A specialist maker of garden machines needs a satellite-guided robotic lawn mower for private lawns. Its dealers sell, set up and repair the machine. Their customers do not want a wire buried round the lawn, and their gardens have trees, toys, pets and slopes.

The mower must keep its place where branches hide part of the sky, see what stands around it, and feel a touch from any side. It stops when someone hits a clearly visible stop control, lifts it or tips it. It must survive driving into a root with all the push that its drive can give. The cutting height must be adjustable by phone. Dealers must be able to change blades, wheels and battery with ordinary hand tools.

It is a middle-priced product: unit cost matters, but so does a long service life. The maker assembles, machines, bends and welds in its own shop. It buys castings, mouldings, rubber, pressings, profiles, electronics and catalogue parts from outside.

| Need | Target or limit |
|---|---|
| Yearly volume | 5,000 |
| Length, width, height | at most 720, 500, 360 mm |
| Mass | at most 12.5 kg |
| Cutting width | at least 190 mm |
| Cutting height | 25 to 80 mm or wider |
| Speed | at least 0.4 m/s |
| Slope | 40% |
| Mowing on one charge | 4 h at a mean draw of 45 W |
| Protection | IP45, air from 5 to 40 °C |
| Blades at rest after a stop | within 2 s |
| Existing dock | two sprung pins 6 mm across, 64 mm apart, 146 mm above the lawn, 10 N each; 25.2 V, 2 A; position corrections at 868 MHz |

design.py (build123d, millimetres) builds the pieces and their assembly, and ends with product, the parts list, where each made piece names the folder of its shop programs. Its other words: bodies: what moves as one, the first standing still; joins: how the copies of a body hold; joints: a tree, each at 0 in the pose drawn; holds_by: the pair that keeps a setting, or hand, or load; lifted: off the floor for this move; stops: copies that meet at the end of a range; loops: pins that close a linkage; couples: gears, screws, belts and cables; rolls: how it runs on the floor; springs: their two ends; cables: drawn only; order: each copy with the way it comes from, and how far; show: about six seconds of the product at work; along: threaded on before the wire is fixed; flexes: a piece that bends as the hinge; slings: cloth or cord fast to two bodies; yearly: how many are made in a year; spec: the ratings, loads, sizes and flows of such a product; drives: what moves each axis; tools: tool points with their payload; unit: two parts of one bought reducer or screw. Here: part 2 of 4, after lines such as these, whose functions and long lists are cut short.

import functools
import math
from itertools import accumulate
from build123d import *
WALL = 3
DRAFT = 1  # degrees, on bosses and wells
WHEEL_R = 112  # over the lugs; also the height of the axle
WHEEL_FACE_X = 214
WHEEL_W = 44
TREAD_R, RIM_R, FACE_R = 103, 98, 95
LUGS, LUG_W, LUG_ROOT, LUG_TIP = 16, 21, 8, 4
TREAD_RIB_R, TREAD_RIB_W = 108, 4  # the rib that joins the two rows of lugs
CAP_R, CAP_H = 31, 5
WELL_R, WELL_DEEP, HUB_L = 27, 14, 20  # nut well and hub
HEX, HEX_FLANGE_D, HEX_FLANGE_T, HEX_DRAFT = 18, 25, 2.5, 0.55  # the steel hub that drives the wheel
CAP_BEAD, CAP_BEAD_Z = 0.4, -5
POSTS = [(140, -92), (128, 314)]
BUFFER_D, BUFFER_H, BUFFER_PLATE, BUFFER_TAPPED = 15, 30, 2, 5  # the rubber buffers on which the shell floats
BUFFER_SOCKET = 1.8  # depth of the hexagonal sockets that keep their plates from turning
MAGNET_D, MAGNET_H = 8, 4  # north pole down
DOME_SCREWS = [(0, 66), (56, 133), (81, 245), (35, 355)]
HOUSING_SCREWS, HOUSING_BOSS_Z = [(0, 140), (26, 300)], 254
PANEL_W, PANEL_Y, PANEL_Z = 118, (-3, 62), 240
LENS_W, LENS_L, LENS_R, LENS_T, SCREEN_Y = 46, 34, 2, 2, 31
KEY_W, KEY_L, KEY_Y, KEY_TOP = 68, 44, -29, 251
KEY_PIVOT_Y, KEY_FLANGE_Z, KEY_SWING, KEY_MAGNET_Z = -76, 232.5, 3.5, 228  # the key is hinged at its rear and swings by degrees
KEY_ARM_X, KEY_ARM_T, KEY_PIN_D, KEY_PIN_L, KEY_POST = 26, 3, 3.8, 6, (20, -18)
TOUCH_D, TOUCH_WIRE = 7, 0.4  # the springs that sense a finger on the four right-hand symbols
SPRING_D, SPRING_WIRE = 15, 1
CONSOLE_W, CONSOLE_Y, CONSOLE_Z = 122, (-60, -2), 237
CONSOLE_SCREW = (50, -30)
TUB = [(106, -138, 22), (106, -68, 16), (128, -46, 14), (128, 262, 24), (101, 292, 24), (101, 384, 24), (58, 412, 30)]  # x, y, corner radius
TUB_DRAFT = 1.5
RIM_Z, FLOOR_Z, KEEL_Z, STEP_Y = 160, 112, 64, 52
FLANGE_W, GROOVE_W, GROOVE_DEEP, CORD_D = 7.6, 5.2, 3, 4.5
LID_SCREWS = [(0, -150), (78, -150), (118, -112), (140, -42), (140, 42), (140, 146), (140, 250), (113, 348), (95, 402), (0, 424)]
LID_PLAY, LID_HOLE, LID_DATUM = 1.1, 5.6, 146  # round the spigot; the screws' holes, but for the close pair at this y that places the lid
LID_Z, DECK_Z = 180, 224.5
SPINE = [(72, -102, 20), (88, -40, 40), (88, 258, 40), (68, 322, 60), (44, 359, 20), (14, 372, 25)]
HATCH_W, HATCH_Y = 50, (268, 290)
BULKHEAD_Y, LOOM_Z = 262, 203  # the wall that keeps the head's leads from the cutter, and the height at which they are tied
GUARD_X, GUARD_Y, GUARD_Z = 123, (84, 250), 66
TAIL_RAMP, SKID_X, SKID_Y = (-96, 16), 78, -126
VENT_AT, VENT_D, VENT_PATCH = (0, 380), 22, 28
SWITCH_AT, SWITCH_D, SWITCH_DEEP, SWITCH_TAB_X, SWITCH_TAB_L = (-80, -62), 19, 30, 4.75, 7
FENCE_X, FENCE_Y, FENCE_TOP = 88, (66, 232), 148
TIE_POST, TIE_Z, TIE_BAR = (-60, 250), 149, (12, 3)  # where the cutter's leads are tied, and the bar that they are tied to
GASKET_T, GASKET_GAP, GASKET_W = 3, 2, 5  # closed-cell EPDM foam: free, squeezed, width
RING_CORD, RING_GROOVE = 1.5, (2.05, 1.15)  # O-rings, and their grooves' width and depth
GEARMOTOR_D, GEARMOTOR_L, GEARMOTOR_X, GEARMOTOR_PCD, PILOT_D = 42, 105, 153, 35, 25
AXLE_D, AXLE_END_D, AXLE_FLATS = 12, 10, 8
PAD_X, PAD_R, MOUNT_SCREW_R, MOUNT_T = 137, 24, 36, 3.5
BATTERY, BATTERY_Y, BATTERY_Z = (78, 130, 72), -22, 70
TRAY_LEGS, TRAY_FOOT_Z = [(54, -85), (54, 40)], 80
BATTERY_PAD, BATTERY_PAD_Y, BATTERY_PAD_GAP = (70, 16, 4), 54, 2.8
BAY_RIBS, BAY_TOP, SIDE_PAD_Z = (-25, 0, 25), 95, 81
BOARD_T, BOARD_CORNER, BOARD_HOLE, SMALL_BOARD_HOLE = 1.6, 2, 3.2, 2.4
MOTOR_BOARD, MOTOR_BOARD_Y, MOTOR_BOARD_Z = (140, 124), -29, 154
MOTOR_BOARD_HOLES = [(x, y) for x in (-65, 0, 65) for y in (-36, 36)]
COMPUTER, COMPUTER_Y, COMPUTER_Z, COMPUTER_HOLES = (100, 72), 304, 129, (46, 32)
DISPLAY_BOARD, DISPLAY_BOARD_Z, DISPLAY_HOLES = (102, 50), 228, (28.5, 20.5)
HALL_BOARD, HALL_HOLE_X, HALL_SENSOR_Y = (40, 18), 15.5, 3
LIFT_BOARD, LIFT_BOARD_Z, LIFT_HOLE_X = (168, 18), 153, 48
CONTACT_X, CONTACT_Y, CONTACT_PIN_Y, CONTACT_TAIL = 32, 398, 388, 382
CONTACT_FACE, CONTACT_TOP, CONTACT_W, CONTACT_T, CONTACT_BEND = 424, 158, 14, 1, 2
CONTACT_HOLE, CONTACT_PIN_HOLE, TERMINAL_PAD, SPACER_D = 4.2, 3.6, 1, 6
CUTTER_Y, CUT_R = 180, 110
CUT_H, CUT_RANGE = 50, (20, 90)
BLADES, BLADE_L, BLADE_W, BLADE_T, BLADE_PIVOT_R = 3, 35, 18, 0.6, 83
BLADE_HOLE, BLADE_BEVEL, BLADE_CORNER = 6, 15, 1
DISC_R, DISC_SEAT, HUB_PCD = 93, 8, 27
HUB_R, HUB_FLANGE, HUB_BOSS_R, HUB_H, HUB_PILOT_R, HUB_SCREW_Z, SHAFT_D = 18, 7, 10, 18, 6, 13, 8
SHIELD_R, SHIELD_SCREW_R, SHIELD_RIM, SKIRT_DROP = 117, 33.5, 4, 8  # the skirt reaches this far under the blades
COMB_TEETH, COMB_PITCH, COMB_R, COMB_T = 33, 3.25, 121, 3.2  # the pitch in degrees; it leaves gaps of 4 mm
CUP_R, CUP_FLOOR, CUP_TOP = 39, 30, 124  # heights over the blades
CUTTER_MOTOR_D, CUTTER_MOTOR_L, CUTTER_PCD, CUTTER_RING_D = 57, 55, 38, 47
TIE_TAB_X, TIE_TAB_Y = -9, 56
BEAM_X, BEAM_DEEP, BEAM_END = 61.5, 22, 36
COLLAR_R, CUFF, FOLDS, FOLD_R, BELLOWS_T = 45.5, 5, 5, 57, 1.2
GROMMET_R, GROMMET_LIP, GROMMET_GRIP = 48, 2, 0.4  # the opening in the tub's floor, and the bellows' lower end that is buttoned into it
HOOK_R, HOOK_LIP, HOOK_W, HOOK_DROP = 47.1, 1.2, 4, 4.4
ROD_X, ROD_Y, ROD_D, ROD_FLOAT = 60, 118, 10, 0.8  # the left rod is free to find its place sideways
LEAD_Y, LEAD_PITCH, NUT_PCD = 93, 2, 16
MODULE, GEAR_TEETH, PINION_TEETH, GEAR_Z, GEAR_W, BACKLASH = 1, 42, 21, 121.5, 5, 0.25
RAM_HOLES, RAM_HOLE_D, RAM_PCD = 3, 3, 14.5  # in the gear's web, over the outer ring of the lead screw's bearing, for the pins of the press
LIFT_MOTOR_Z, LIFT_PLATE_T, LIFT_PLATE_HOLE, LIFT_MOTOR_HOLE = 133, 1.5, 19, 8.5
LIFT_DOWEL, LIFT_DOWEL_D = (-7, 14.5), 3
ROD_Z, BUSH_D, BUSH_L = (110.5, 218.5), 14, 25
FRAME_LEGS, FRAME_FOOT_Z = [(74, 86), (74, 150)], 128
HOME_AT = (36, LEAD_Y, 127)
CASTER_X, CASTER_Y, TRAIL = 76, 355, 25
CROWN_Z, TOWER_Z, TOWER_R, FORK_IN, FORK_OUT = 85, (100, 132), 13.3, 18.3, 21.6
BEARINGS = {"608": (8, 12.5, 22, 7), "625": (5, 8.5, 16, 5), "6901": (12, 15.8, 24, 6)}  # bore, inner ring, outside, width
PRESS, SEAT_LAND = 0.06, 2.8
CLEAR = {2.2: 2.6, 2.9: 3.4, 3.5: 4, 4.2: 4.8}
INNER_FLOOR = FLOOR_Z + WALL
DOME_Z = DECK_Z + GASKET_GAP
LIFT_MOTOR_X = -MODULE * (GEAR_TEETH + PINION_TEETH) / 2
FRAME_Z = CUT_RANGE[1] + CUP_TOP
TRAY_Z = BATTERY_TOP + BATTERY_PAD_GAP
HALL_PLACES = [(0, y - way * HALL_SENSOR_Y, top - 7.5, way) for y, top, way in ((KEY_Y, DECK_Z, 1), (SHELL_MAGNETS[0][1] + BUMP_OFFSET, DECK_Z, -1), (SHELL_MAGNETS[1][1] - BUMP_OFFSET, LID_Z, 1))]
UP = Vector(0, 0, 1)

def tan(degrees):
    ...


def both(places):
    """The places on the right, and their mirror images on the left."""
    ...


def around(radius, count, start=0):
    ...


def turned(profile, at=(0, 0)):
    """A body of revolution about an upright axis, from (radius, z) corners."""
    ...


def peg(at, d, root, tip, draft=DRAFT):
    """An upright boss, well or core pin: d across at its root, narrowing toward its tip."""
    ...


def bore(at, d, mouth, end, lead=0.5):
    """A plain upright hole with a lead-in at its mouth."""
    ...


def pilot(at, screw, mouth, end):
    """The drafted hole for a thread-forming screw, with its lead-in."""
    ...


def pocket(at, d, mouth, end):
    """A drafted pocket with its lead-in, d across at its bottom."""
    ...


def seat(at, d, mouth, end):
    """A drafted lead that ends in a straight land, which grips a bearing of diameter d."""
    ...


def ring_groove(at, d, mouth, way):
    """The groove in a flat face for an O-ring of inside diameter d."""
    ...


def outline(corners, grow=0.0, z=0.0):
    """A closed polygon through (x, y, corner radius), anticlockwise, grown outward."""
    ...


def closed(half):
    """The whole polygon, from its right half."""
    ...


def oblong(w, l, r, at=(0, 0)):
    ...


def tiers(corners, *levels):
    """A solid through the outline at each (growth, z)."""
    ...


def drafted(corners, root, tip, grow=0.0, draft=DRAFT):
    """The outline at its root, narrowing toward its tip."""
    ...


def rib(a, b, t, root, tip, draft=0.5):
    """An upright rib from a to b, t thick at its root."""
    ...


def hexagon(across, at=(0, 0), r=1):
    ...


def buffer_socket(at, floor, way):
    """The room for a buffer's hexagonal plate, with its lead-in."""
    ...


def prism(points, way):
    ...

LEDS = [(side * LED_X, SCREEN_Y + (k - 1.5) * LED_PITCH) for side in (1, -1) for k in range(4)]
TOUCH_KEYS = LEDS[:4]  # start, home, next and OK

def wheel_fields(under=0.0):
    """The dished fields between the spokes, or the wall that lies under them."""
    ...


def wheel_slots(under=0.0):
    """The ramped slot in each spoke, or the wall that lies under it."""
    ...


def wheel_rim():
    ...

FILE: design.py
@functools.cache
def make_wheel():
    floor, hub_end = -WELL_DEEP - WALL, HEX_FLANGE_T - WELL_DEEP - HUB_L
    with BuildPart() as wheel:
        add(turned([(0, 0), *wheel_rim(), (RIM_R - 2.8, -WHEEL_W), (RIM_R - 3.5, -4.5), (RIM_R - 5, -WALL), (0, -WALL)]))
        add([*wheel_fields(WALL), *wheel_slots(2.8)])
        add(turned([(0, 1.5), (CAP_R - 0.8, 1.5), (CAP_R - 0.6, -2), (WELL_R + 2.6, floor), (HEX_FLANGE_D / 2 + 0.5, floor), (HEX_FLANGE_D / 2 + 0.2, hub_end), (0, hub_end)]))  # nut well and boss
        add([rib(a, b, 2.2, -2, -28) for a, b in zip(around(HEX_FLANGE_D / 2 - 1, 8, 22.5), around(RIM_R - 2, 8, 22.5))])
        add([*wheel_fields(), *wheel_slots()], mode=Mode.SUBTRACT)
        groove = [(WELL_R, CAP_BEAD_Z + 1.6), (WELL_R + CAP_BEAD, CAP_BEAD_Z + 0.9), (WELL_R + CAP_BEAD, CAP_BEAD_Z - 0.6), (WELL_R - 0.1, CAP_BEAD_Z - 2.4)]
        add(turned([(0, 1.5), (WELL_R + 0.6, 1.5), (WELL_R + 0.08, 0.5), *groove, (WELL_R - 0.3, -WELL_DEEP), (0, -WELL_DEEP)]), mode=Mode.SUBTRACT)
        with BuildSketch(Plane.XY.offset(-WELL_DEEP)):  # for the hub's hexagon
            RegularPolygon(HEX / 2 + 0.1, 6, major_radius=False)
        extrude(amount=hub_end + WELL_DEEP, taper=-HEX_DRAFT, mode=Mode.SUBTRACT)
    return wheel.part


def axle_section():
    """The hole for the shaft's stepped end with its two flats."""
    with BuildSketch() as hole:
        Circle(AXLE_END_D / 2 + 0.03)
        Rectangle(2 * AXLE_D, AXLE_FLATS + 0.06, mode=Mode.INTERSECT)
    return hole.sketch


def make_wheel_hub():
    with BuildPart() as hub:  # the nut clamps it against the shaft's shoulder
        Cylinder(HEX_FLANGE_D / 2, HEX_FLANGE_T, align=(Align.CENTER, Align.CENTER, Align.MIN))
        add(drafted(hexagon(HEX), HUB_L, HEX_FLANGE_T, draft=-HEX_DRAFT))
        extrude(axle_section(), HUB_L, mode=Mode.SUBTRACT)
    return hub.part


@functools.cache
def make_tread():
    middle, half = -WHEEL_W / 2, TREAD_RIB_W / 2
    centre_rib = [(TREAD_R, middle - half - 0.5), (TREAD_RIB_R, middle - half + 0.5), (TREAD_RIB_R, middle + half - 0.5), (TREAD_R, middle + half + 0.5)]
    level = lambda less, z: Wire.make_polygon([(r, y, z) for r, y in ((TREAD_R - 2, less - LUG_ROOT / 2), (WHEEL_R - 3 * less, less - LUG_TIP / 2), (WHEEL_R - 3 * less, LUG_TIP / 2 - less), (TREAD_R - 2, LUG_ROOT / 2 - less))])
    with BuildPart() as tread:
        add(turned([*wheel_rim(), (TREAD_R - 0.5, -WHEEL_W), *centre_rib, (TREAD_R - 0.5, -1), (TREAD_R - 1.5, 0)]))
        for way, turn in ((1, 0), (-1, 180 / LUGS)):
            with PolarLocations(0, LUGS, turn):
                add(Solid.make_loft([level(0, middle), level(0.3, middle + way * LUG_W)], ruled=True))
    return tread.part


def make_hub_cap():
    r = WELL_R - 0.12
    bead = [(r, CAP_BEAD_Z + 1.75), (r + CAP_BEAD + 0.06, CAP_BEAD_Z + 0.9), (r + CAP_BEAD + 0.06, CAP_BEAD_Z - 0.4), (r - 0.3, CAP_BEAD_Z - 3)]
    with BuildPart() as cap:
        add(turned([(0, CAP_H), (CAP_R - 0.2, CAP_H), (CAP_R, 1.5), (r + 0.08, 1.5), *bead, (r - 1.5, CAP_BEAD_Z - 3), (r - 1.7, CAP_H - 2.3), (0, CAP_H - 2.3)]))
        fillet(cap.faces().sort_by(Axis.Z)[-1].edges(), 2)
    return cap.part


# ---------------------------------------------------------------- the sealed body


def outward(x, y):
    """The way in which a lid screw's ear stands off the rim."""
    return (Vector(x, y) - outline(closed(TUB)).closest_points(Vector(x, y))[0]).normalized()


def sideways(side, x):
    """A frame on the drive axle whose z points outward."""
    return Plane((side * x, 0, WHEEL_R), x_dir=(0, side, 0), z_dir=(side, 0, 0)).location


def under_tub(up=0.0):
    """The room under the tub: the step for cutter and casters, and the ramp at the tail."""
    ramp_y, rise = TAIL_RAMP
    step = [(STEP_Y - up - 6, KEEL_Z + up - 1), (STEP_Y - up, KEEL_Z + up + 5), (STEP_Y - up + 3, FLOOR_Z + up), (450, FLOOR_Z + up), (450, KEEL_Z - 5), (STEP_Y - up - 6, KEEL_Z - 5)]
    ramp = [(ramp_y + 3, KEEL_Z + up - 1), (ramp_y + 3, KEEL_Z - 5), (ramp_y - 54, KEEL_Z - 5), (ramp_y - 54, KEEL_Z + up + rise + 2)]
    return [prism([(-150, y, z) for y, z in p], (300, 0, 0)) for p in (step, ramp)]


def axle_holes(side):
    """Through the tub's wall for the gearmotor, and into the four bosses of its mount."""
    return [sideways(side, PAD_X) * body for body in (peg((0, 0), 2 * PAD_R, 0, -17, 0.6), *(pilot(p, 4.2, 0, -10.5) for p in around(MOUNT_SCREW_R, 4, 45)))]


CASTERS = both([(CASTER_X, CASTER_Y)])
RODS = both([(ROD_X, ROD_Y)])
LIFT_BOARD_SCREWS = both([(LIFT_HOLE_X, CASTER_Y)])
COMPUTER_SCREWS = both([(COMPUTER_HOLES[0], COMPUTER_Y + way * COMPUTER_HOLES[1]) for way in (-1, 1)])
LIFT_PLATE_SCREWS = [(LIFT_MOTOR_X, LEAD_Y + way * LIFT_PLATE_HOLE) for way in (-1, 1)]
LIFT_DOWELS = [(LIFT_DOWEL[0], way * LIFT_DOWEL[1]) for way in (-1, 1)]
HOME_SCREWS = [(HOME_AT[0] + HALL_SENSOR_Y, HOME_AT[1] + way * HALL_HOLE_X) for way in (-1, 1)]
ROD_STOP = CUT_RANGE[0] + CUP_TOP - BUSH_L - 1.5


def inner_ribs():
    """They brace the walls beside the motor mounts and the caster towers, and fence the leads off from the lift."""
    ribs = []
    for side in (1, -1):
        ribs += [rib((side * 112, y), (side * 132, y), 3, KEEL_Z, RIM_Z - 7) for y in (-29, 29)]
        ribs += [rib((side * CASTER_X, CASTER_Y), (side * (CASTER_X + x), CASTER_Y + y), 2.4, FLOOR_Z, TOWER_Z[1] - 7) for x, y in ((32, 0), (26, 40), (0, -36))]
        ribs += [rib((side * FENCE_X, FENCE_Y[0]), (side * FENCE_X, FENCE_Y[1]), 2.4, FLOOR_Z, FENCE_TOP)]
    return ribs


def floating_socket(mouth, end):
    """The oblong socket at either end of the left guide rod."""
    shape, way = oblong(ROD_D + 2 * ROD_FLOAT, ROD_D + 0.1, ROD_D / 2 - 0.1, RODS[1]), math.copysign(1, end - mouth)
    return tiers(shape, (0.55, mouth), (0.05, mouth + way * 0.5), (0, end))


def bay_ribs():
    """Three at each side and end of the battery. They bear on its foam pads, and lead it in."""
    (w, l, _), gap = BATTERY, BATTERY_PAD_GAP
    ends = [((side * w / 2, BATTERY_Y + v), (side * (w / 2 + 8.5), BATTERY_Y + v)) for side in (1, -1) for v in BAY_RIBS]
    ends += [((v, BATTERY_Y + way * l / 2), (v, BATTERY_Y + way * (l / 2 + reach))) for way, reach in ((1, 8.2), (-1, 11)) for v in BAY_RIBS]
    room = tiers(oblong(w, l, 3, (0, BATTERY_Y)), (gap - 0.2, KEEL_Z), (gap + 0.1, BAY_TOP - 6), (gap + 3.5, BAY_TOP))
    return [rib(a, b, 3, KEEL_Z + WALL - 1, BAY_TOP).cut(room, *under_tub(1)) for a, b in ends]


@functools.cache
def make_tub():
    shape, lean, keel = closed(TUB), lambda z: (z - RIM_Z) * tan(TUB_DRAFT), KEEL_Z + WALL
    low, high = TOWER_Z
    with BuildPart() as tub:
        add(tiers(shape, (lean(KEEL_Z) - 4, KEEL_Z), (lean(KEEL_Z + 4), KEEL_Z + 4), (lean(RIM_Z - 6.4), RIM_Z - 6.4), (FLANGE_W - 0.2, RIM_Z - 5.2), (FLANGE_W, RIM_Z)).cut(*under_tub()))
        add(tiers(shape, (lean(keel) - WALL - 2.3, keel), (lean(keel + 2.3) - WALL, keel + 2.3), (-WALL, RIM_Z)).cut(*under_tub(WALL), *inner_ribs()), mode=Mode.SUBTRACT)
        # Ribs that back the charging contacts, lid screws, and the groove for the sealing cord
        add([rib((x, TUB[-1][1] - 2), (x, CONTACT_FACE - CONTACT_T - 0.1), 2.6, RIM_Z, INNER_FLOOR) for x in (CONTACT_X, -CONTACT_X)])
        screws = both(LID_SCREWS)
        add([peg(p, 9, RIM_Z, RIM_Z - 16.5) for p in screws] + [rib(p, Vector(p) - outward(*p) * 13.5, 3.4, RIM_Z, RIM_Z - 14) for p in screws])
        add([pilot(p, 4.2, RIM_Z, RIM_Z - 14) for p in screws], mode=Mode.SUBTRACT)
        add(drafted(shape, RIM_Z, RIM_Z - GROOVE_DEEP, 0.2 + GROOVE_W, 2) - drafted(shape, RIM_Z, RIM_Z - GROOVE_DEEP, 0.2, -2), mode=Mode.SUBTRACT)
        # Sealing ring and bosses for each motor mount
        for side in (1, -1):
            add([sideways(side, PAD_X) * body for body in (peg((0, 0), 2 * PAD_R + 7.8, -12, -GASKET_GAP), *(peg(p, 9, -12, 0) for p in around(MOUNT_SCREW_R, 4, 45)))])
            add(axle_holes(side), mode=Mode.SUBTRACT)
        # Battery bed and bay
        add([rib((x, BATTERY_Y - BATTERY[1] / 2 + 5), (x, BATTERY_Y + BATTERY[1] / 2 - 5), 2, keel - 1, BATTERY_Z) for x in BAY_RIBS] + bay_ribs())
        # Bosses for tray, lift frame, lift motor and boards
        bosses = [(p, 3.5, keel, TRAY_FOOT_Z) for p in both(TRAY_LEGS)] + [(p, 3.5, INNER_FLOOR, FRAME_FOOT_Z) for p in both(FRAME_LEGS)]
        bosses += [(p, 3.5, INNER_FLOOR, LIFT_MOTOR_Z - LIFT_PLATE_T) for p in LIFT_PLATE_SCREWS] + [(p, 2.9, INNER_FLOOR, COMPUTER_Z) for p in COMPUTER_SCREWS] + [(p, 2.2, INNER_FLOOR, HOME_AT[2]) for p in HOME_SCREWS]
        add([peg(p, max(2.3 * d, 6), root - 1, top) for p, d, root, top in bosses])
        add([pilot(p, d, top, root) for p, d, root, top in bosses], mode=Mode.SUBTRACT)
        add([peg(p, 11, INNER_FLOOR, LIFT_BOARD_Z) for p in LIFT_BOARD_SCREWS])
        add([body for p in LIFT_BOARD_SCREWS for body in (pilot(p, 2.9, LIFT_BOARD_Z, LIFT_BOARD_Z - 9), peg(p, 6, FLOOR_Z, LIFT_BOARD_Z - 11.5))], mode=Mode.SUBTRACT)
        # Two dowels that set the lift gears' centres
        seat_z, r = LIFT_MOTOR_Z - LIFT_PLATE_T, LIFT_DOWEL_D / 2
        add([turned([(0, INNER_FLOOR), (2.4, INNER_FLOOR), (2.2, seat_z), (r, seat_z), (r, LIFT_MOTOR_Z), (r - 0.5, LIFT_MOTOR_Z + 0.8), (0, LIFT_MOTOR_Z + 0.8)], (LIFT_MOTOR_X + x, LEAD_Y + y)) for x, y in LIFT_DOWELS])
        # Cutter opening, sockets of the guide rods, seat of the lead screw's bearing 625
        r = ROD_D / 2 + 3.2
        add([turned([(0, ROD_Z[0] - 2.5), (r - 0.2, ROD_Z[0] - 2.5), (r, FLOOR_Z + 1), (r - 0.1, ROD_STOP), (0, ROD_STOP)], p) for p in RODS] + [peg((0, LEAD_Y), 21, INNER_FLOOR, GEAR_Z - 0.7)])
        add([bore((0, CUTTER_Y), 2 * GROMMET_R, INNER_FLOOR, FLOOR_Z), bore(RODS[0], ROD_D - PRESS, ROD_STOP, ROD_Z[0]), floating_socket(ROD_STOP, ROD_Z[0])], mode=Mode.SUBTRACT)
        add([bore((0, LEAD_Y), BEARINGS["625"][2] - PRESS, GEAR_Z - 0.7, GEAR_Z - 5.5), peg((0, LEAD_Y), 13, GEAR_Z - 5, INNER_FLOOR - 0.3)], mode=Mode.SUBTRACT)
        add(peg((LIFT_MOTOR_X, LEAD_Y), 6, INNER_FLOOR, GEAR_Z - 0.8) - peg((LIFT_MOTOR_X, LEAD_Y), 3, GEAR_Z, INNER_FLOOR))  # keeps the pinion on its shaft
        # Caster towers, each for two bearings 608
        add([turned([(0, low), (TOWER_R + 0.1, low), (TOWER_R + 0.3, FLOOR_Z + 1), (TOWER_R, high), (0, high)], p) for p in CASTERS])
        add([body for p in CASTERS for body in (seat(p, 22, low, low + 7), seat(p, 22, high, high - 7), peg(p, 19.8, high, low, 0.6))], mode=Mode.SUBTRACT)
        # Walls that close the gap above the blade shield, skids at the tail
        add([rib((x, GUARD_Y[0]), (x, GUARD_Y[1]), 3.2, FLOOR_Z + 1, GUARD_Z) for x in (GUARD_X, -GUARD_X)])
        add([rib((x - 16, SKID_Y), (x + 16, SKID_Y), 2.6, KEEL_Z + 11.5, KEEL_Z) for x in (SKID_X, -SKID_X)])
        # The bar for the tie of the cutter's leads
        (x, y), (w, t), more = TIE_POST, TIE_BAR, (TIE_Z - FLOOR_Z - 1) * tan(0.5)
        add(rib((x, y - w / 2 - more), (x, y + w / 2 + more), t + 2 * more, FLOOR_Z + 1, TIE_Z + 4))
        # Charging contacts, each with a spacer and an O-ring; vent; main switch
        contacts = both([(CONTACT_X, CONTACT_Y)])
        add([peg(p, 3.4, FLOOR_Z, FLOOR_Z - 2.5) for p in both([(CONTACT_X, CONTACT_PIN_Y)])] + [peg(p, 11, INNER_FLOOR, INNER_FLOOR + TERMINAL_PAD) for p in contacts])
        add([body for p in contacts for body in (peg(p, SPACER_D + 0.15, FLOOR_Z, INNER_FLOOR + TERMINAL_PAD, 0), peg(p, SPACER_D + 2 * RING_GROOVE[0], FLOOR_Z, FLOOR_Z + RING_GROOVE[1], 0))], mode=Mode.SUBTRACT)
        add([peg(VENT_AT, VENT_D, INNER_FLOOR, INNER_FLOOR - 0.6), *(peg((VENT_AT[0] + x, VENT_AT[1] + y), 5, INNER_FLOOR, FLOOR_Z) for x, y in around(6.5, 4))], mode=Mode.SUBTRACT)
        add(bore(SWITCH_AT, SWITCH_D + 0.2, keel, KEEL_Z), mode=Mode.SUBTRACT)
    return tub.part


def make_sealing_cord():
    path = outline(closed(TUB), 0.2 + GROOVE_W / 2, RIM_Z - GROOVE_DEEP / 2)
    with BuildPart() as cord:  # drawn into tub and lid by its squeeze
        with BuildSketch(Plane(path @ 0, z_dir=path % 0)):
            Circle(CORD_D / 2)
        sweep(path=path)
    return cord.part


DISPLAY_SCREWS = both([(DISPLAY_HOLES[0], SCREEN_Y + way * DISPLAY_HOLES[1]) for way in (-1, 1)])
LOOM_BAR_Y = HATCH_Y[1] + TIE_BAR[1] / 2 + 0.2


@functools.cache
def make_lid():
    shape, spine, tier = closed(TUB), closed(SPINE), oblong(PANEL_W - 4, 61, 8, (0, SCREEN_Y - 1))
    flange, roof, deck, screws, posts = RIM_Z + WALL, LID_Z - WALL, DECK_Z - WALL, both(LID_SCREWS), both(POSTS)
    spigot = -WALL - LID_PLAY
    with BuildPart() as lid:
        add(tiers(shape, (spigot - 0.3, RIM_Z - 4), (spigot, RIM_Z), (FLANGE_W, RIM_Z), (FLANGE_W - 0.1, flange), (spigot + 0.5, flange), (spigot, roof), (spigot - 3, LID_Z)))
        add([tiers(spine, (1.6, roof), (0, DECK_Z - 1), (-1, DECK_Z)), drafted(tier, deck, CONSOLE_Z, draft=2)])
        # Ears for the screws and for the shell's buffers
        add([peg(p, 11, RIM_Z, flange) for p in screws] + [peg(p, 26, RIM_Z, flange) for p in posts] + [peg(p, 21.6, flange, flange + BUFFER_SOCKET) for p in posts])
        add([rib(p, Vector(p) - outward(*p) * 7, 10, RIM_Z, flange) for p in screws])
        for x, y in posts:
            wall_x = math.copysign((TUB[0][0] if y < 0 else TUB[-2][0]) + spigot - 1.2, x)
            add(rib((x, y), (wall_x, y), 25, RIM_Z, flange))
            gusset = ((x, 1.1, flange - 1), (wall_x + math.copysign(3, x), 0.9, roof - 1))
            add([Solid.make_loft([Wire.make_polygon([(wall_x, v - t, z), (end, v - t, z), (end, v + t, z), (wall_x, v + t, z)]) for end, t, z in gusset], ruled=True) for v in (y - 11, y + 11)])
        add(tiers(shape, (spigot - 2.3, RIM_Z - 5), (spigot - 2.8, roof - 1.4), (spigot - 4.2, roof)), mode=Mode.SUBTRACT)
        add([tiers(spine, (1.6 - WALL, roof - 1), (-WALL, deck)), drafted(tier, deck - 1, CONSOLE_Z - WALL, -2.8, 2)], mode=Mode.SUBTRACT)
        add([peg(p, CLEAR[4.2] if p[1] == LID_DATUM else LID_HOLE, RIM_Z, flange, 0) for p in screws] + [body for p in posts for body in (buffer_socket(p, flange, 1), bore(p, 4.5, flange, RIM_Z))], mode=Mode.SUBTRACT)
        # Dome: screw bosses that limit the gasket's squeeze, towers for the sensor housing, a hatch for the leads
        lugs, towers, console = both(DOME_SCREWS), both(HOUSING_SCREWS), both([CONSOLE_SCREW])
        add([peg(p, 6.4, DECK_Z, DOME_Z) for p in lugs] + [peg(p, 6.6, deck + 1, DECK_Z - 7.3) for p in lugs] + [peg(p, 6.6, deck + 1, DECK_Z - 10) for p in console] + [peg(p, 13.5, DECK_Z, HOUSING_BOSS_Z) for p in towers])
        add([pilot(p, 2.9, DOME_Z, DECK_Z - 5.6) for p in lugs] + [pilot(p, 2.9, DECK_Z, DECK_Z - 8) for p in console], mode=Mode.SUBTRACT)
        add([peg(p, 8.8, deck, HOUSING_BOSS_Z - 2.5) for p in towers] + [peg(p, CLEAR[2.9], deck, HOUSING_BOSS_Z, 0) for p in towers], mode=Mode.SUBTRACT)
        add(drafted(oblong(HATCH_W, HATCH_Y[1] - HATCH_Y[0], 8, (0, sum(HATCH_Y) / 2)), DECK_Z, deck), mode=Mode.SUBTRACT)
        # The bulkhead between those leads and the cutter, and the bar that they are tied to
        reach, (w, t), more = SPINE[2][0] - 2, TIE_BAR, (deck - LOOM_Z) * tan(0.5)
        add([rib((-reach, BULKHEAD_Y), (reach, BULKHEAD_Y), 2.6, deck, RIM_Z + 2), rib((-w / 2 - more, LOOM_BAR_Y), (w / 2 + more, LOOM_BAR_Y), t + 2 * more, deck, LOOM_Z - 5)])
        # Display window, holes for the lights and the touch springs
        add([drafted(oblong(LENS_W - 7, LENS_L - 6, 1, (0, SCREEN_Y)), CONSOLE_Z, CONSOLE_Z - WALL), *(peg(p, TOUCH_D + 0.5 if p in TOUCH_KEYS else 3.5, CONSOLE_Z, CONSOLE_Z - WALL) for p in LEDS)], mode=Mode.SUBTRACT)
        # Saddles for the stop key's hinge, the seat of its spring, bosses for the boards
        for x, y in both([(KEY_ARM_X + (KEY_ARM_T + KEY_PIN_L) / 2 - 0.2, KEY_PIVOT_Y)]):
            half, low, top = KEY_PIN_D / 2 + 0.1, KEY_FLANGE_Z - KEY_PIN_D / 2 - 0.1, KEY_FLANGE_Z + 1.8
            slot = prism([(x - 5, y + way * wide, z) for way, wide, z in ((1, half, low), (1, half + 0.04, top - 0.6), (1, half + 0.6, top), (-1, half + 0.6, top), (-1, half + 0.04, top - 0.6), (-1, half, low))], (10, 0, 0))
            add(rib((x, y - 4.5), (x, y + 4.5), KEY_PIN_L - 1.4, DECK_Z, top) - slot)
        add(turned([(SPRING_D / 2 + 0.3, DECK_Z), (SPRING_D / 2 + 2, DECK_Z), (SPRING_D / 2 + 1.9, DECK_Z + 1.5), (SPRING_D / 2 + 0.7, DECK_Z + 1.5)], (0, KEY_Y)))
        hung = [(p, DISPLAY_BOARD_Z + BOARD_T) for p in DISPLAY_SCREWS] + [((x + way * HALL_HOLE_X, y), z) for x, y, z, _ in HALL_PLACES for way in (1, -1)]
        add([peg(p, 5.6, z + 5.5, z) for p, z in hung])
        add([pilot(p, 2.2, z, z + 5.6) for p, z in hung], mode=Mode.SUBTRACT)
    return lid.part


def make_buffer_plate():
    """A hexagon with its closed, tapped and flanged bush, which is buried in the rubber."""
    with BuildPart() as plate:
        add(drafted(hexagon(BUFFER_D), 0, BUFFER_PLATE, draft=0))
        add(turned([(0, BUFFER_PLATE), (3.1, BUFFER_PLATE), (3.1, BUFFER_TAPPED), (4.5, BUFFER_TAPPED), (4.5, BUFFER_TAPPED + 1), (0, BUFFER_TAPPED + 1)]))
        add(peg((0, 0), 4, 0, BUFFER_TAPPED, 0), mode=Mode.SUBTRACT)
    return plate.part

def make_buffer_rubber():
    end = [(0, BUFFER_TAPPED + 1.02), (4.52, BUFFER_TAPPED + 1.02), (4.52, BUFFER_TAPPED - 0.02), (3.12, BUFFER_TAPPED - 0.02), (3.12, BUFFER_PLATE), (BUFFER_D / 2, BUFFER_PLATE)]
    with BuildPart() as rubber:
        add(turned([*end, *((r, BUFFER_H - z) for r, z in end[::-1])]))
    return rubber.part


def make_main_switch():
    """The face that bears on the tub lies on z = 0, the head below it."""
    r, (w, deep) = SWITCH_D / 2, RING_GROOVE
    with BuildPart() as switch:
        add(turned([(0, 2.5), (7.35, 2.5), (7.35, -2.5), (11.7, -2.5), (12.5, -1.7), (12.5, 0), (r + w, 0), (r + w, -deep), (r, -deep), (r, 16), (r - 1, 16), (r - 1, SWITCH_DEEP), (0, SWITCH_DEEP)]))
        with Locations(*[(way * SWITCH_TAB_X, 0, SWITCH_DEEP + SWITCH_TAB_L / 2) for way in (1, -1)]):
            Box(0.8, 4.8, SWITCH_TAB_L)
    return switch.part


def make_switch_button():
    with BuildPart() as button:
        add(turned([(0, -2.8), (7, -2.8), (7.25, -2.55), (7.25, 0), (0, 0)]))
    return button.part


def make_switch_nut():
    with BuildPart() as nut:
        with BuildSketch():
            RegularPolygon(11, 6, major_radius=False)
            Circle(SWITCH_D / 2, mode=Mode.SUBTRACT)
        extrude(amount=3)
    return nut.part


def make_vent():
    with BuildPart() as vent:
        Cylinder(VENT_PATCH / 2, 0.4, align=(Align.CENTER, Align.CENTER, Align.MIN))
    return vent.part


def make_charging_contact():
    t, r = CONTACT_T, CONTACT_BEND
    with BuildPart() as contact:
        with BuildSketch(Plane.YZ):
            with BuildLine():
                Polyline((CONTACT_TAIL, FLOOR_Z - t), (CONTACT_FACE, FLOOR_Z - t), (CONTACT_FACE, CONTACT_TOP), (CONTACT_FACE - t, CONTACT_TOP), (CONTACT_FACE - t, FLOOR_Z), (CONTACT_TAIL, FLOOR_Z), close=True)
            section_ = make_face()
            knee = section_.vertices().filter_by(lambda v: v.X > CONTACT_TAIL + 1 and v.Y < CONTACT_TOP - 1).sort_by(Axis.X)
            fillet(knee[0], r)
            fillet(vertices().sort_by_distance(knee[1])[0], r + t)
        extrude(amount=CONTACT_W / 2, both=True)
        add([peg((0, CONTACT_Y), CONTACT_HOLE, FLOOR_Z, FLOOR_Z - t, 0), peg((0, CONTACT_PIN_Y), CONTACT_PIN_HOLE, FLOOR_Z, FLOOR_Z - t, 0)], mode=Mode.SUBTRACT)
    return contact.part


RING_TERMINAL_HOLE = 4.3  # hole in the ring
RING_TERMINAL_B = 8  # ring's outer diameter
RING_TERMINAL_T = 0.75  # ring thickness
RING_TERMINAL_F = 7  # from the stud's axis to the sleeve
RING_TERMINAL_H = 10  # sleeve length
RING_TERMINAL_BARREL = 3.3  # barrel's outer diameter; its bore is BARREL - 2 T
RING_TERMINAL_BARRELL = 4.8  # barrel length
RING_TERMINAL_SLEEVE = 4.3  # sleeve diameter before crimping


def make_ring_terminal_terminal():
    with BuildPart() as terminal:
        with BuildSketch():
            Circle(RING_TERMINAL_B / 2)
            with Locations((RING_TERMINAL_F / 2 - 0.1, 0)):
                Rectangle(RING_TERMINAL_F - 0.2, 0.85 * RING_TERMINAL_BARREL)  # the neck, which runs into the barrel
            Circle(RING_TERMINAL_HOLE / 2, mode=Mode.SUBTRACT)
        extrude(amount=RING_TERMINAL_T)
        with BuildSketch(Plane.YZ.offset(RING_TERMINAL_F - 0.8)):
            with Locations((0, RING_TERMINAL_BARREL / 2)):
                Circle(RING_TERMINAL_BARREL / 2)
                Circle(RING_TERMINAL_BARREL / 2 - RING_TERMINAL_T, mode=Mode.SUBTRACT)
        extrude(amount=RING_TERMINAL_BARRELL)
    return terminal.part


def make_ring_terminal_sleeve():
    with BuildPart() as sleeve:
        with BuildSketch(Plane.YZ.offset(RING_TERMINAL_F)):
            with Locations((0, RING_TERMINAL_BARREL / 2)):
                Circle(RING_TERMINAL_SLEEVE / 2)
                Circle(RING_TERMINAL_BARREL / 2 + 0.03, mode=Mode.SUBTRACT)
        extrude(amount=RING_TERMINAL_H)
        fillet(sleeve.edges().filter_by(GeomType.CIRCLE).group_by(Axis.X)[-1].sort_by(SortBy.RADIUS)[-1], 0.2)
    return sleeve.part


# ---------------------------------------------------------------- wheel drives: z points outward

MOUNT_FACE = GEARMOTOR_X - PAD_X
WHEEL_SEAT = BEARINGS["6901"][2] - 0.03  # bored after moulding
AXLE_SHOULDER = WHEEL_FACE_X - WELL_DEEP - HUB_L - GEARMOTOR_X


def make_motor_mount():
    face, end, r = MOUNT_FACE, MOUNT_FACE + MOUNT_T, GEARMOTOR_D / 2
    with BuildPart() as mount:
        add(drafted(oblong(62, 62, 5.5), 0, MOUNT_T))
        add(turned([(0, -6), (PAD_R - 0.9, -6), (PAD_R - 0.3, -5), (PAD_R - 0.15, 0), (r + 3.4, 0), (r + 3.1, end), (14.7, end), (14.4, face + 22), (0, face + 22)]))
        add([rib(a, b, 2.2, end - 1, end + 10) for a, b in zip(around(13.5, 4, 45), around(r + 2, 4, 45))])
        # The gearbox and its pilot, two bearings 6901, the shaft seal 12 x 22 x 7
        add(turned([(0, -6), (r + 0.6, -6), (r + 0.2, face), (PILOT_D / 2 + 0.08, face), (PILOT_D / 2 + 0.05, face + 2), (10.6, face + 2), (10.4, face + 15), (10.96, face + 15), (11.02, face + 21.4), (11.4, face + 22), (0, face + 22)]), mode=Mode.SUBTRACT)
        add(bore((0, 0), WHEEL_SEAT, face + 2, face + 14), mode=Mode.SUBTRACT)
        add([peg(p, 7.4, end, face + 22, -0.6) for p in around(GEARMOTOR_PCD / 2, 4)], mode=Mode.SUBTRACT)
        add([peg(p, 4.4, end, face, 0.6) for p in around(GEARMOTOR_PCD / 2, 4)] + [peg(p, CLEAR[4.2], MOUNT_T, 0, 0.6) for p in around(MOUNT_SCREW_R, 4, 45)], mode=Mode.SUBTRACT)
    return mount.part


def make_mount_gasket():
    with BuildPart() as gasket:  # drawn into tub and mount by its squeeze
        with BuildSketch():
            Circle(PAD_R + GASKET_W)
            Circle(PAD_R, mode=Mode.SUBTRACT)
        extrude(amount=GASKET_T)
    return gasket.part


def make_gearmotor():
    r = GEARMOTOR_D / 2
    with BuildPart() as motor:
        add(turned([(AXLE_D / 2 + 0.03, -12), (AXLE_D / 2 + 0.03, 1), (9.5, 1), (9.5, 2), (PILOT_D / 2, 2), (PILOT_D / 2, 0), (r - 0.5, 0), (r, -0.5), (r, -50), (r - 1.5, -50), (r - 1.5, -53), (r - 0.2, -53),
                    (r - 0.2, 10 - GEARMOTOR_L), (r - 1, 10 - GEARMOTOR_L), (r - 1, 1 - GEARMOTOR_L), (r - 2, -GEARMOTOR_L), (0, -GEARMOTOR_L), (0, -12)]))
        add([peg(p, 4, 0, -9, 0) for p in around(GEARMOTOR_PCD / 2, 4)], mode=Mode.SUBTRACT)
    return motor.part


def make_gearmotor_shaft():
    r, end, flats = AXLE_D / 2 + 0.005, AXLE_END_D / 2, AXLE_SHOULDER + HUB_L - 1.5
    with BuildPart() as shaft:  # 12 k6, stepped to 10 with flats and an M8 end, as ordered from the motor's maker
        add(turned([(0, -12), (r, -12), (r, AXLE_SHOULDER - 0.8), (r - 0.25, AXLE_SHOULDER), (end, AXLE_SHOULDER), (end, flats - 0.7), (end - 0.7, flats), (4, flats), (4, flats + 14), (3.3, flats + 14.7), (0, flats + 14.7)]))
        with Locations(*[(0, way * (AXLE_FLATS / 2 + 2), AXLE_SHOULDER + HUB_L / 2) for way in (1, -1)]):
            Box(AXLE_D + 1, 4, HUB_L, mode=Mode.SUBTRACT)
    return shaft.part


def make_shaft_seal():
    r, h, w = AXLE_D / 2, 5, 7
    case = [(0.93, 0), (1, 0.1), (1, 0.9), (0.93, 1), (0.76, 1), (0.72, 0.95), (0.72, 0.28)]
    lip = [(0.3, 0.28), (0.25, 0.42), (0.3, 0.56), (0.36, 0.6), (0.36, 0.88), (0.3, 0.95), (0.23, 0.95), (0, 0.72), (0.205, 0.28), (0.2, 0.19), (0, 0.1), (0, 0.04), (0.22, 0)]
    with BuildPart() as seal:
        add(turned([(r + a * h, b * w) for a, b in case] + [(r + a * w, b * w) for a, b in lip]))
    return seal.part


# ---------------------------------------------------------------- battery and boards


def leg(at, foot, top):
    """A hollow leg with its screw at the bottom: the outer body, and what is cored out of it."""
    return peg(at, 14, foot, top, -DRAFT), [peg(at, 9.4, foot + WALL, top, -DRAFT), peg(at, CLEAR[3.5], foot, top, 0)]


def make_battery():
    w, l, h = BATTERY
    with BuildPart() as pack:
        Box(w, l, h, align=(Align.CENTER, Align.CENTER, Align.MIN))
        fillet(pack.edges(), 3)
    return pack.part


def make_battery_pad():
    with BuildPart() as pad:  # drawn into the tray or the bay's ribs by its squeeze
        with BuildSketch():
            RectangleRounded(*BATTERY_PAD[:2], 2)
        extrude(amount=BATTERY_PAD[2])
    return pad.part


MOTOR_BOARD_SCREWS = [(x, MOTOR_BOARD_Y + y) for x, y in MOTOR_BOARD_HOLES]


def make_battery_tray():
    top, legs = TRAY_Z + WALL, [leg(p, TRAY_FOOT_Z, TRAY_Z + WALL) for p in both(TRAY_LEGS)]
    shape = oblong(146, 150, 10, (0, -23))
    with BuildPart() as tray:
        add(drafted(shape, TRAY_Z, top + 3))
        add(drafted(shape, top + 3, top, -2.4), mode=Mode.SUBTRACT)
        add([body for body, _ in legs] + [peg(p, 6.6, top, MOTOR_BOARD_Z) for p in MOTOR_BOARD_SCREWS])
        add([room for _, rooms in legs for room in rooms] + [pilot(p, 2.9, MOTOR_BOARD_Z, TRAY_Z) for p in MOTOR_BOARD_SCREWS], mode=Mode.SUBTRACT)
        add([drafted(oblong(24, 84, 6, (x, BATTERY_Y)), top, TRAY_Z) for x in (-20, 20)], mode=Mode.SUBTRACT)
    return tray.part


def board(size, holes, d=BOARD_HOLE):
    with BuildPart() as blank:
        with BuildSketch():
            RectangleRounded(*size, BOARD_CORNER)
            with Locations(*holes):
                Circle(d / 2, mode=Mode.SUBTRACT)
        extrude(amount=BOARD_T)
    return blank.part


def four(x, y):
    return [(i * x, j * y) for i in (1, -1) for j in (1, -1)]


def make_motor_board():
    return board(MOTOR_BOARD, MOTOR_BOARD_HOLES)


def make_computer_board():
    return board(COMPUTER, four(*COMPUTER_HOLES))


def make_display_board():
    return board(DISPLAY_BOARD, four(*DISPLAY_HOLES), SMALL_BOARD_HOLE)


def make_hall_board():
    return board(HALL_BOARD, both([(HALL_HOLE_X, 0)]), SMALL_BOARD_HOLE)


def make_lift_board():
    return board(LIFT_BOARD, both([(LIFT_HOLE_X, 0)]))


MODULE_SIZE, MODULE_AT = (40, 40, 4), (-16, 4)
SINK_FINS, SINK_L, SINK_H, SINK_BASE, SINK_FIN_T = 6, 80, 35, 3, 2


def make_compute_module():
    with BuildPart() as module:
        Box(*MODULE_SIZE, align=(Align.CENTER, Align.CENTER, Align.MIN))
    return module.part


def sink_section():
    w, pitch = MODULE_SIZE[0], (MODULE_SIZE[0] - SINK_FIN_T) / (SINK_FINS - 1)
    fins = [p for k in range(SINK_FINS) for x in [w / 2 - k * pitch] for p in ((x, SINK_BASE), (x, SINK_H), (x - SINK_FIN_T, SINK_H), (x - SINK_FIN_T, SINK_BASE))]
    return [(-w / 2, 0), (w / 2, 0), *fins[1:-1]]


def make_heat_sink():
    with BuildPart() as sink:
        with BuildSketch(Plane.YZ):
            Polygon(*sink_section(), align=None)
        extrude(amount=SINK_L / 2, both=True)
    return sink.part


# ---------------------------------------------------------------- cutter: on its own axis, z = 0 at the blades

SHIELD_SCREWS = around(SHIELD_SCREW_R, 3, 90)
CUTTER_SCREWS = around(CUTTER_PCD / 2, 4, 45)
HUB_SCREWS = around(HUB_PCD / 2, 3, 60)
BLADE_PIVOTS = around(BLADE_PIVOT_R, BLADES)
NUT_AT = (0, LEAD_Y - CUTTER_Y)
NUT_SCREWS = both([(NUT_PCD / 2, NUT_AT[1])])
HOME_MAGNET = (HOME_AT[0], HOME_AT[1] - CUTTER_Y, HOME_AT[2] + BOARD_T + 4 - CUT_RANGE[0])


def hook_blocks(radial, top, bottom):
    """One block for each of the four hooks that keep the bellows' upper tie."""
    return [Rot(0, 0, 45 + 90 * k) * Solid.make_box(radial, HOOK_W, top - bottom, Plane((HOOK_R, -HOOK_W / 2, bottom))) for k in range(4)]


@functools.cache
def make_cutter_cup():
    under, floor, back = CUP_TOP - WALL, CUP_FLOOR + WALL, ROD_Y - CUTTER_Y
    top_r, sleeves = CUP_R + (CUP_TOP - CUP_FLOOR) * tan(DRAFT), both([(ROD_X, back)])
    with BuildPart() as cup:
        with BuildSketch(Plane.XY.offset(under)):
            add(Face(outline(closed([(BEAM_X + 2, back - 2, 2), (BEAM_X + 2, BEAM_END + 4, 4), (20, COLLAR_R + 6, 20)]))))
            with Locations(*sleeves):
                Circle(BUSH_D / 2 + 3.4)
            with Locations((0, (NUT_AT[1] - 13 + back) / 2)):  # the arm to the nut
                RectangleRounded(32, back + 13 - NUT_AT[1], 3)
            with Locations((HOME_MAGNET[0] / 2, HOME_MAGNET[1])):
                SlotCenterToCenter(HOME_MAGNET[0], MAGNET_D + 6)
            with Locations((TIE_TAB_X, TIE_TAB_Y - 6)):  # the tab for the tie of the leads
                Rectangle(TIE_BAR[0], 20)
            with Locations((TIE_TAB_X, TIE_TAB_Y + 3)):
                Rectangle(TIE_BAR[0] + 3, 2)
        extrude(amount=WALL)
        add(turned([(0, CUP_FLOOR), (CUP_R, CUP_FLOOR), (top_r, under), (COLLAR_R - 2.3, under), (COLLAR_R - 2.2, under - CUFF), (COLLAR_R - 0.06, under - CUFF), (COLLAR_R, under), (COLLAR_R, CUP_TOP), (0, CUP_TOP)]))
        add(turned([(0, floor), (CUP_R - 2.7, floor), (top_r - 2.7, CUP_TOP), (0, CUP_TOP)]), mode=Mode.SUBTRACT)
        # Sleeves for the bushes, which are bonded in with the rods as a jig; the nut's seat, the pocket of the magnet that marks the lowest height
        add([peg(p, BUSH_D + 5.4, under, CUP_TOP - BUSH_L - 1.5, 0.6) for p in sleeves] + [peg(HOME_MAGNET, MAGNET_D + 4, under, HOME_MAGNET[2])])
        # Beams from the sleeves past the bellows, across between them and out to the nut: they carry a blow on the shield
        for side in (1, -1):
            x = side * BEAM_X
            slope = prism([(x - 5, y, under - deep) for y, deep in ((back + 20, BEAM_DEEP), (BEAM_END, 6), (BEAM_END + 1, 6), (BEAM_END + 1, 30), (back + 20, 30))], (10, 0, 0))
            add([rib((x, back), (x, BEAM_END), 3, under, under - BEAM_DEEP) - slope, rib((side * 13.5, back), (side * 13.5, NUT_AT[1] - 8), 2.6, under, under - 6.5)])
        add(rib(*sleeves, 3, under, under - 7))
        add([pocket(p, BUSH_D + 0.16, CUP_TOP, CUP_TOP - BUSH_L) for p in sleeves] + [peg(p, ROD_D + 1.5, CUP_TOP, CUP_FLOOR, 0) for p in sleeves], mode=Mode.SUBTRACT)
        add([bore(HOME_MAGNET, MAGNET_D + 0.1, HOME_MAGNET[2], HOME_MAGNET[2] + MAGNET_H, 0.3), peg(HOME_MAGNET, MAGNET_D - 1, HOME_MAGNET[2], under)], mode=Mode.SUBTRACT)
        add([peg(NUT_AT, 10.8, under, CUP_TOP, 0), *(peg(p, 3.5, under, CUP_TOP, 0) for p in NUT_SCREWS)], mode=Mode.SUBTRACT)  # the nut finds its place before it is tightened
        add(hook_blocks(HOOK_LIP + 2, under, under - HOOK_DROP - 1.2))
        add(hook_blocks(HOOK_LIP, CUP_TOP, under - HOOK_DROP), mode=Mode.SUBTRACT)
        # The motor's pilot, screws and O-ring, bosses for the shield
        add([peg(p, 7.8, floor, floor + 11) for p in SHIELD_SCREWS])
        add([peg((0, 0), PILOT_D + 0.1, CUP_FLOOR, floor, 0), *(peg(p, 4.4, CUP_FLOOR, floor, 0) for p in CUTTER_SCREWS), *(pilot(p, 3.5, CUP_FLOOR, CUP_FLOOR + 11.5) for p in SHIELD_SCREWS)], mode=Mode.SUBTRACT)
        add(ring_groove((0, 0), CUTTER_RING_D, floor, -1), mode=Mode.SUBTRACT)
    return cup.part


def make_cutter_motor():
    """Its face lies on z = 0, the shaft points down."""
    r = CUTTER_MOTOR_D / 2
    with BuildPart() as motor:
        add(turned([(SHAFT_D / 2 + 0.03, 12), (SHAFT_D / 2 + 0.03, -2), (PILOT_D / 2, -2), (PILOT_D / 2, 0), (r - 0.5, 0), (r, 0.5), (r, 9), (r - 0.6, 9), (r - 0.6, CUTTER_MOTOR_L - 12), (r, CUTTER_MOTOR_L - 12),
                    (r, CUTTER_MOTOR_L - 5), (r - 2, CUTTER_MOTOR_L - 3), (12, CUTTER_MOTOR_L - 3), (11, CUTTER_MOTOR_L), (0, CUTTER_MOTOR_L), (0, 12)]))
        add([peg(p, 4, 0, 9, 0) for p in CUTTER_SCREWS], mode=Mode.SUBTRACT)
    return motor.part


def make_cutter_shaft():
    end = DISC_SEAT - CUP_FLOOR - WALL - 2
    with BuildPart() as shaft:
        add(turned([(0, end), (SHAFT_D / 2 - 0.5, end), (SHAFT_D / 2 - 0.01, end + 0.5), (SHAFT_D / 2 - 0.01, 12), (0, 12)]))
        with Locations((SHAFT_D / 2 + 0.5, 0, DISC_SEAT + HUB_SCREW_Z - CUP_FLOOR - WALL)):
            Box(2, SHAFT_D, 7, mode=Mode.SUBTRACT)
    return shaft.part


def make_cutter_hub():
    """The disc's seat lies on z = 0."""
    with BuildPart() as hub:
        add(turned([(SHAFT_D / 2, -WALL), (HUB_PILOT_R - 0.5, -WALL), (HUB_PILOT_R, 0.5 - WALL), (HUB_PILOT_R, 0), (HUB_R - 0.5, 0), (HUB_R, 0.5), (HUB_R, HUB_FLANGE - 0.5), (HUB_R - 0.5, HUB_FLANGE),
                    (HUB_BOSS_R, HUB_FLANGE), (HUB_BOSS_R, HUB_H - 0.5), (HUB_BOSS_R - 0.5, HUB_H), (SHAFT_D / 2 + 0.5, HUB_H), (SHAFT_D / 2, HUB_H - 0.5)]))
        add([peg(p, 4, 0, HUB_FLANGE, 0) for p in HUB_SCREWS], mode=Mode.SUBTRACT)
        with Locations(Location((HUB_BOSS_R / 2 + 1, 0, HUB_SCREW_Z), (0, 90, 0))):
            Cylinder(2.5, HUB_BOSS_R + 2, mode=Mode.SUBTRACT)
    return hub.part


def make_cutting_disc():
    low, seat = BLADE_T + 0.4, DISC_SEAT
    with BuildPart() as disc:
        add(turned([(HUB_PILOT_R + 0.05, seat - WALL), (36, seat - WALL), (54, low), (DISC_R, low), (DISC_R, low + 2), (DISC_R - 1.2, low + WALL), (54.3, low + WALL), (36.3, seat),
                    (34.4, seat), (34.2, seat + 12), (32.4, seat + 12), (32.2, seat), (HUB_PILOT_R + 0.05, seat)]))  # the ring forms a labyrinth with the shield's collar
        add([peg(p, 10.4, low + 2, low + 8) for p in BLADE_PIVOTS])
        add([peg(p, 5, low, low + 6, 0) for p in BLADE_PIVOTS] + [peg(p, 4.2, low, low + 8, 0) for p in BLADE_PIVOTS] + [peg(p, 4.4, seat - WALL, seat, 0) for p in HUB_SCREWS], mode=Mode.SUBTRACT)
    return disc.part


BLADE_TIP = CUT_R - BLADE_PIVOT_R


def make_blade():
    """Its pivot is the origin; both long edges are ground."""
    half, run = BLADE_W / 2, BLADE_T / tan(BLADE_BEVEL)
    with BuildPart() as blade:
        with BuildSketch():
            with Locations((BLADE_TIP - BLADE_L / 2, 0)):
                RectangleRounded(BLADE_L, BLADE_W, BLADE_CORNER)
            Circle(BLADE_HOLE / 2, mode=Mode.SUBTRACT)
        extrude(amount=BLADE_T)
        add([prism([(-BLADE_L, way * half, 0), (-BLADE_L, way * half, BLADE_T), (-BLADE_L, way * (half - run), BLADE_T)], (2 * BLADE_L, 0, 0)) for way in (1, -1)], mode=Mode.SUBTRACT)
    return blade.part


def make_blade_screw():
    with BuildPart() as screw:
        add(turned([(0, -6.8), (1.6, -6.8), (2, -6.4), (2, -BLADE_T - 0.4), (2.85, -BLADE_T - 0.4), (2.85, 0), (5, 0), (5, 0.8), (3.5, 2.2), (0, 2.2)]))
        add(cross_recess(4, 2.2, 1.8), mode=Mode.SUBTRACT)
    return screw.part


def make_blade_shield():
    """Its skirt rings the blades at every height; in front it is a comb that lets the grass in, but no finger."""
    top, rim, low, r = CUP_FLOOR, SHIELD_RIM, -SKIRT_DROP, SHIELD_R
    spread = (COMB_TEETH - 1) * COMB_PITCH
    level = lambda inner, outer, t, z: Wire.make_polygon([(inner, -t / 2, z), (outer, -t / 2, z), (outer, t / 2, z), (inner, t / 2, z)])
    tooth = Solid.make_loft([level(r - 2.7, r + 0.5, COMB_T - 0.4, low), level(r - 2.9, COMB_R, COMB_T, rim), level(r - 2.6, r - 0.6, COMB_T - 0.3, 10.2)], ruled=True)
    with BuildPart() as shield:
        add(turned([(24, top), (40.3, top), (40.8, 17), (42, 16), (r - 5, 14), (r - 0.1, 10), (r, rim), (r - 0.2, low), (r - 2.8, low), (r - 3, rim), (r - 3.2, 8.6), (r - 6.2, 11.4), (40.8, 13.4), (38.4, 15.8), (37.9, top - 2.5), (24, top - 2.5)]))
        with BuildSketch(Plane.XY.offset(low)):
            Polygon(*((side * y * tan(spread / 2 + COMB_PITCH - 0.6), y) for side, y in ((1, r / 2), (1, r + 2), (-1, r + 2), (-1, r / 2))), align=None)
        extrude(amount=rim - 1 - low, taper=2, mode=Mode.SUBTRACT)
        with PolarLocations(0, COMB_TEETH, 90 - spread / 2, spread, endpoint=True):
            add(tooth)
        add([peg(p, CLEAR[3.5], top - 2.5, top, 0) for p in SHIELD_SCREWS], mode=Mode.SUBTRACT)
    return shield.part


BELLOWS_FOOT, BELLOWS_TOP = FLOOR_Z - 3.5, CUT_H + CUP_TOP - WALL


def make_bellows():
    low, high, t = INNER_FLOOR + CUFF, BELLOWS_TOP - CUFF, BELLOWS_T
    pitch = (high - low) / FOLDS
    inner = [(r, low + pitch * (k + f) + dz) for k in range(FOLDS) for r, f, dz in ((COLLAR_R, 0, 0.65), (FOLD_R - 1.5, 0.5, -0.3), (FOLD_R - 1.5, 0.5, 0.3), (COLLAR_R, 1, -0.65))]
    outer = [(r, low + pitch * (k + f) + dz) for k in range(FOLDS) for r, f, dz in ((COLLAR_R + 1.5, 0, 0.1), (FOLD_R, 0.5, -t), (FOLD_R, 0.5, t), (COLLAR_R + 1.5, 1, -0.1))]
    inner = [(r, z + (0.75 if k % 4 == 0 else -0.75 if k % 4 == 3 else 0)) for k, (r, z) in enumerate(inner)]
    neck, lip = GROMMET_R + GROMMET_GRIP, GROMMET_R + GROMMET_LIP
    grommet = [(GROMMET_R - 0.8, BELLOWS_FOOT), (lip, FLOOR_Z - 0.8), (lip, FLOOR_Z), (neck, FLOOR_Z), (neck, INNER_FLOOR), (lip + 2, INNER_FLOOR), (lip + 2, INNER_FLOOR + 2), (COLLAR_R + 1.5, INNER_FLOOR + 2.6)]
    with BuildPart() as bellows:  # its neck is drawn into the tub by its squeeze
        add(turned([(COLLAR_R, BELLOWS_FOOT), *grommet, *outer, (COLLAR_R + 1.5, BELLOWS_TOP), (COLLAR_R, BELLOWS_TOP), *inner[::-1]]))
    return bellows.part


def make_cable_tie():
    r = COLLAR_R + 1.5
    with BuildPart() as tie:
        add(turned([(r, -1.8), (r + 1.1, -1.8), (r + 1.1, 1.8), (r, 1.8)]))
        with Locations((0, r + 2.4, 0)):
            Box(6, 4, 4.4)
    return tie.part


def make_lead_tie():
    """Closed round a bar and two leads that lie on its +y side; the origin is the middle of the bar."""
    (w, t), leads = TIE_BAR, 4.2
    with BuildPart() as tie:
        with BuildSketch():
            with Locations((0, leads / 2)):
                RectangleRounded(w + 2.04, t + leads + 2.04, 1)
                Rectangle(w + 0.04, t + leads + 0.04, mode=Mode.SUBTRACT)
        extrude(amount=1.25, both=True)
        with Locations((0, t / 2 + leads + 1.9, 0)):
            Box(5, 3.6, 4.7)
    return tie.part


# ---------------------------------------------------------------- lift


def gear_outline(teeth):
    """Involute teeth of 20 degrees, each thinned by half the backlash; a tooth points along +x."""
    pitch = MODULE * teeth / 2
    base, root, tip = pitch * math.cos(math.radians(20)), pitch - 1.25 * MODULE, pitch + MODULE
    roll = lambda r: math.tan(a := math.acos(min(base / r, 1))) - a
    half = lambda r: (math.pi * MODULE - BACKLASH) / 2 / (2 * pitch) + roll(pitch) - roll(r)
    at = lambda r, a: Vector(r * math.cos(a), r * math.sin(a))
    radii, edges = [root, (root + pitch) / 2, pitch, (pitch + tip) / 2, tip], []
    for k in range(teeth):
        a, step = 2 * math.pi * k / teeth, 2 * math.pi / teeth
        up, down = [at(r, a - half(r)) for r in radii], [at(r, a + half(r)) for r in radii[::-1]]
        edges += [Edge.make_spline(up), Edge.make_line(up[-1], down[0]), Edge.make_spline(down), Edge.make_line(down[-1], at(root, a + step - half(root)))]
    return Face(Wire(edges))


def gear(teeth, shaft, flat):
    root = MODULE * (teeth / 2 - 1.25)
    with BuildPart() as wheel:
        extrude(gear_outline(teeth), GEAR_W, dir=UP)
        add(turned([(shaft / 2 + 2.2, GEAR_W), (root - 2, GEAR_W), (root - 2.1, GEAR_W / 2), (shaft / 2 + 2.3, GEAR_W / 2)]), mode=Mode.SUBTRACT)
        add(peg((0, 0), shaft + 3, 0, -0.5, 0))
        with BuildSketch(Plane.XY.offset(-0.5)):
            Circle((shaft - PRESS) / 2)
            with Locations((flat - shaft / 2 + 1, 0)):
                Rectangle(2, shaft, mode=Mode.SUBTRACT)
        extrude(amount=GEAR_W + 0.5, mode=Mode.SUBTRACT)
    return wheel.part


def make_lift_gear():
    with BuildPart() as wheel:
        add(gear(GEAR_TEETH, 5, 4.5))
        add([pocket(p, RAM_HOLE_D, GEAR_W / 2, 0) for p in around(RAM_PCD / 2, RAM_HOLES)], mode=Mode.SUBTRACT)
    return wheel.part


def make_lift_pinion():
    return gear(PINION_TEETH, 4, 3.5)


def make_lead_screw():
    """Tr8 x 2, with journals of 5 at both ends, as ordered from its maker; the lower one is 5 k6."""
    start, thread, top = GEAR_Z - 5.5, GEAR_Z + GEAR_W, FRAME_Z - 0.3
    with BuildPart() as screw:
        add(turned([(0, start), (2.1, start), (2.503, start + 0.4), (2.503, thread), (4, thread), (4, top), (2.5, top), (2.5, top + 3.4), (2.1, top + 3.8), (0, top + 3.8)]))
        with Locations((3, 0, (start + thread) / 2)):
            Box(2, 5, thread - start, mode=Mode.SUBTRACT)
    return screw.part


def make_lead_nut():
    """The flange's seat lies on z = 0."""
    with BuildPart() as nut:
        add(turned([(4, 1.5), (5.1, 1.5), (5.1, 0), (11, 0), (11, -3.5), (5.1, -3.5), (5.1, -13.5), (4, -13.5)]))
        add([peg(p, 3, 0, -3.5, 0) for p in around(NUT_PCD / 2, 4)], mode=Mode.SUBTRACT)
    return nut.part


def make_lift_motor():
    """Its face lies on z = 0, the shaft points down."""
    with BuildPart() as motor:
        add(turned([(2.03, 6), (2.03, -2.5), (3.5, -2.5), (3.5, 0), (12.5, 0), (12.5, 21), (12.2, 21), (12.2, 52), (11, 52), (11, 62), (0, 62), (0, 6)]))
        add([peg((0, way * LIFT_MOTOR_HOLE), 3, 0, 6, 0) for way in (1, -1)], mode=Mode.SUBTRACT)
    return motor.part


def make_lift_motor_shaft():
    with BuildPart() as shaft:
        add(peg((0, 0), 4, 6, -12, 0))
        with Locations((2.5, 0, -9.25)):
            Box(2, 4, 5.5, mode=Mode.SUBTRACT)
    return shaft.part


LIFT_PLATE = (22, 2 * LIFT_PLATE_HOLE + 12, 8)
LIFT_PLATE_HOLES = [((0, 0), 7.1), *(((0, way * y), d) for way in (1, -1) for y, d in ((LIFT_MOTOR_HOLE, 3.2), (LIFT_PLATE_HOLE, CLEAR[3.5]))), *((p, LIFT_DOWEL_D + 0.1) for p in LIFT_DOWELS)]


def make_lift_motor_plate():
    with BuildPart() as plate:
        with BuildSketch():
            RectangleRounded(*LIFT_PLATE)
            for p, d in LIFT_PLATE_HOLES:
                with Locations(p):
                    Circle(d / 2, mode=Mode.SUBTRACT)
        extrude(amount=LIFT_PLATE_T)
    return plate.part
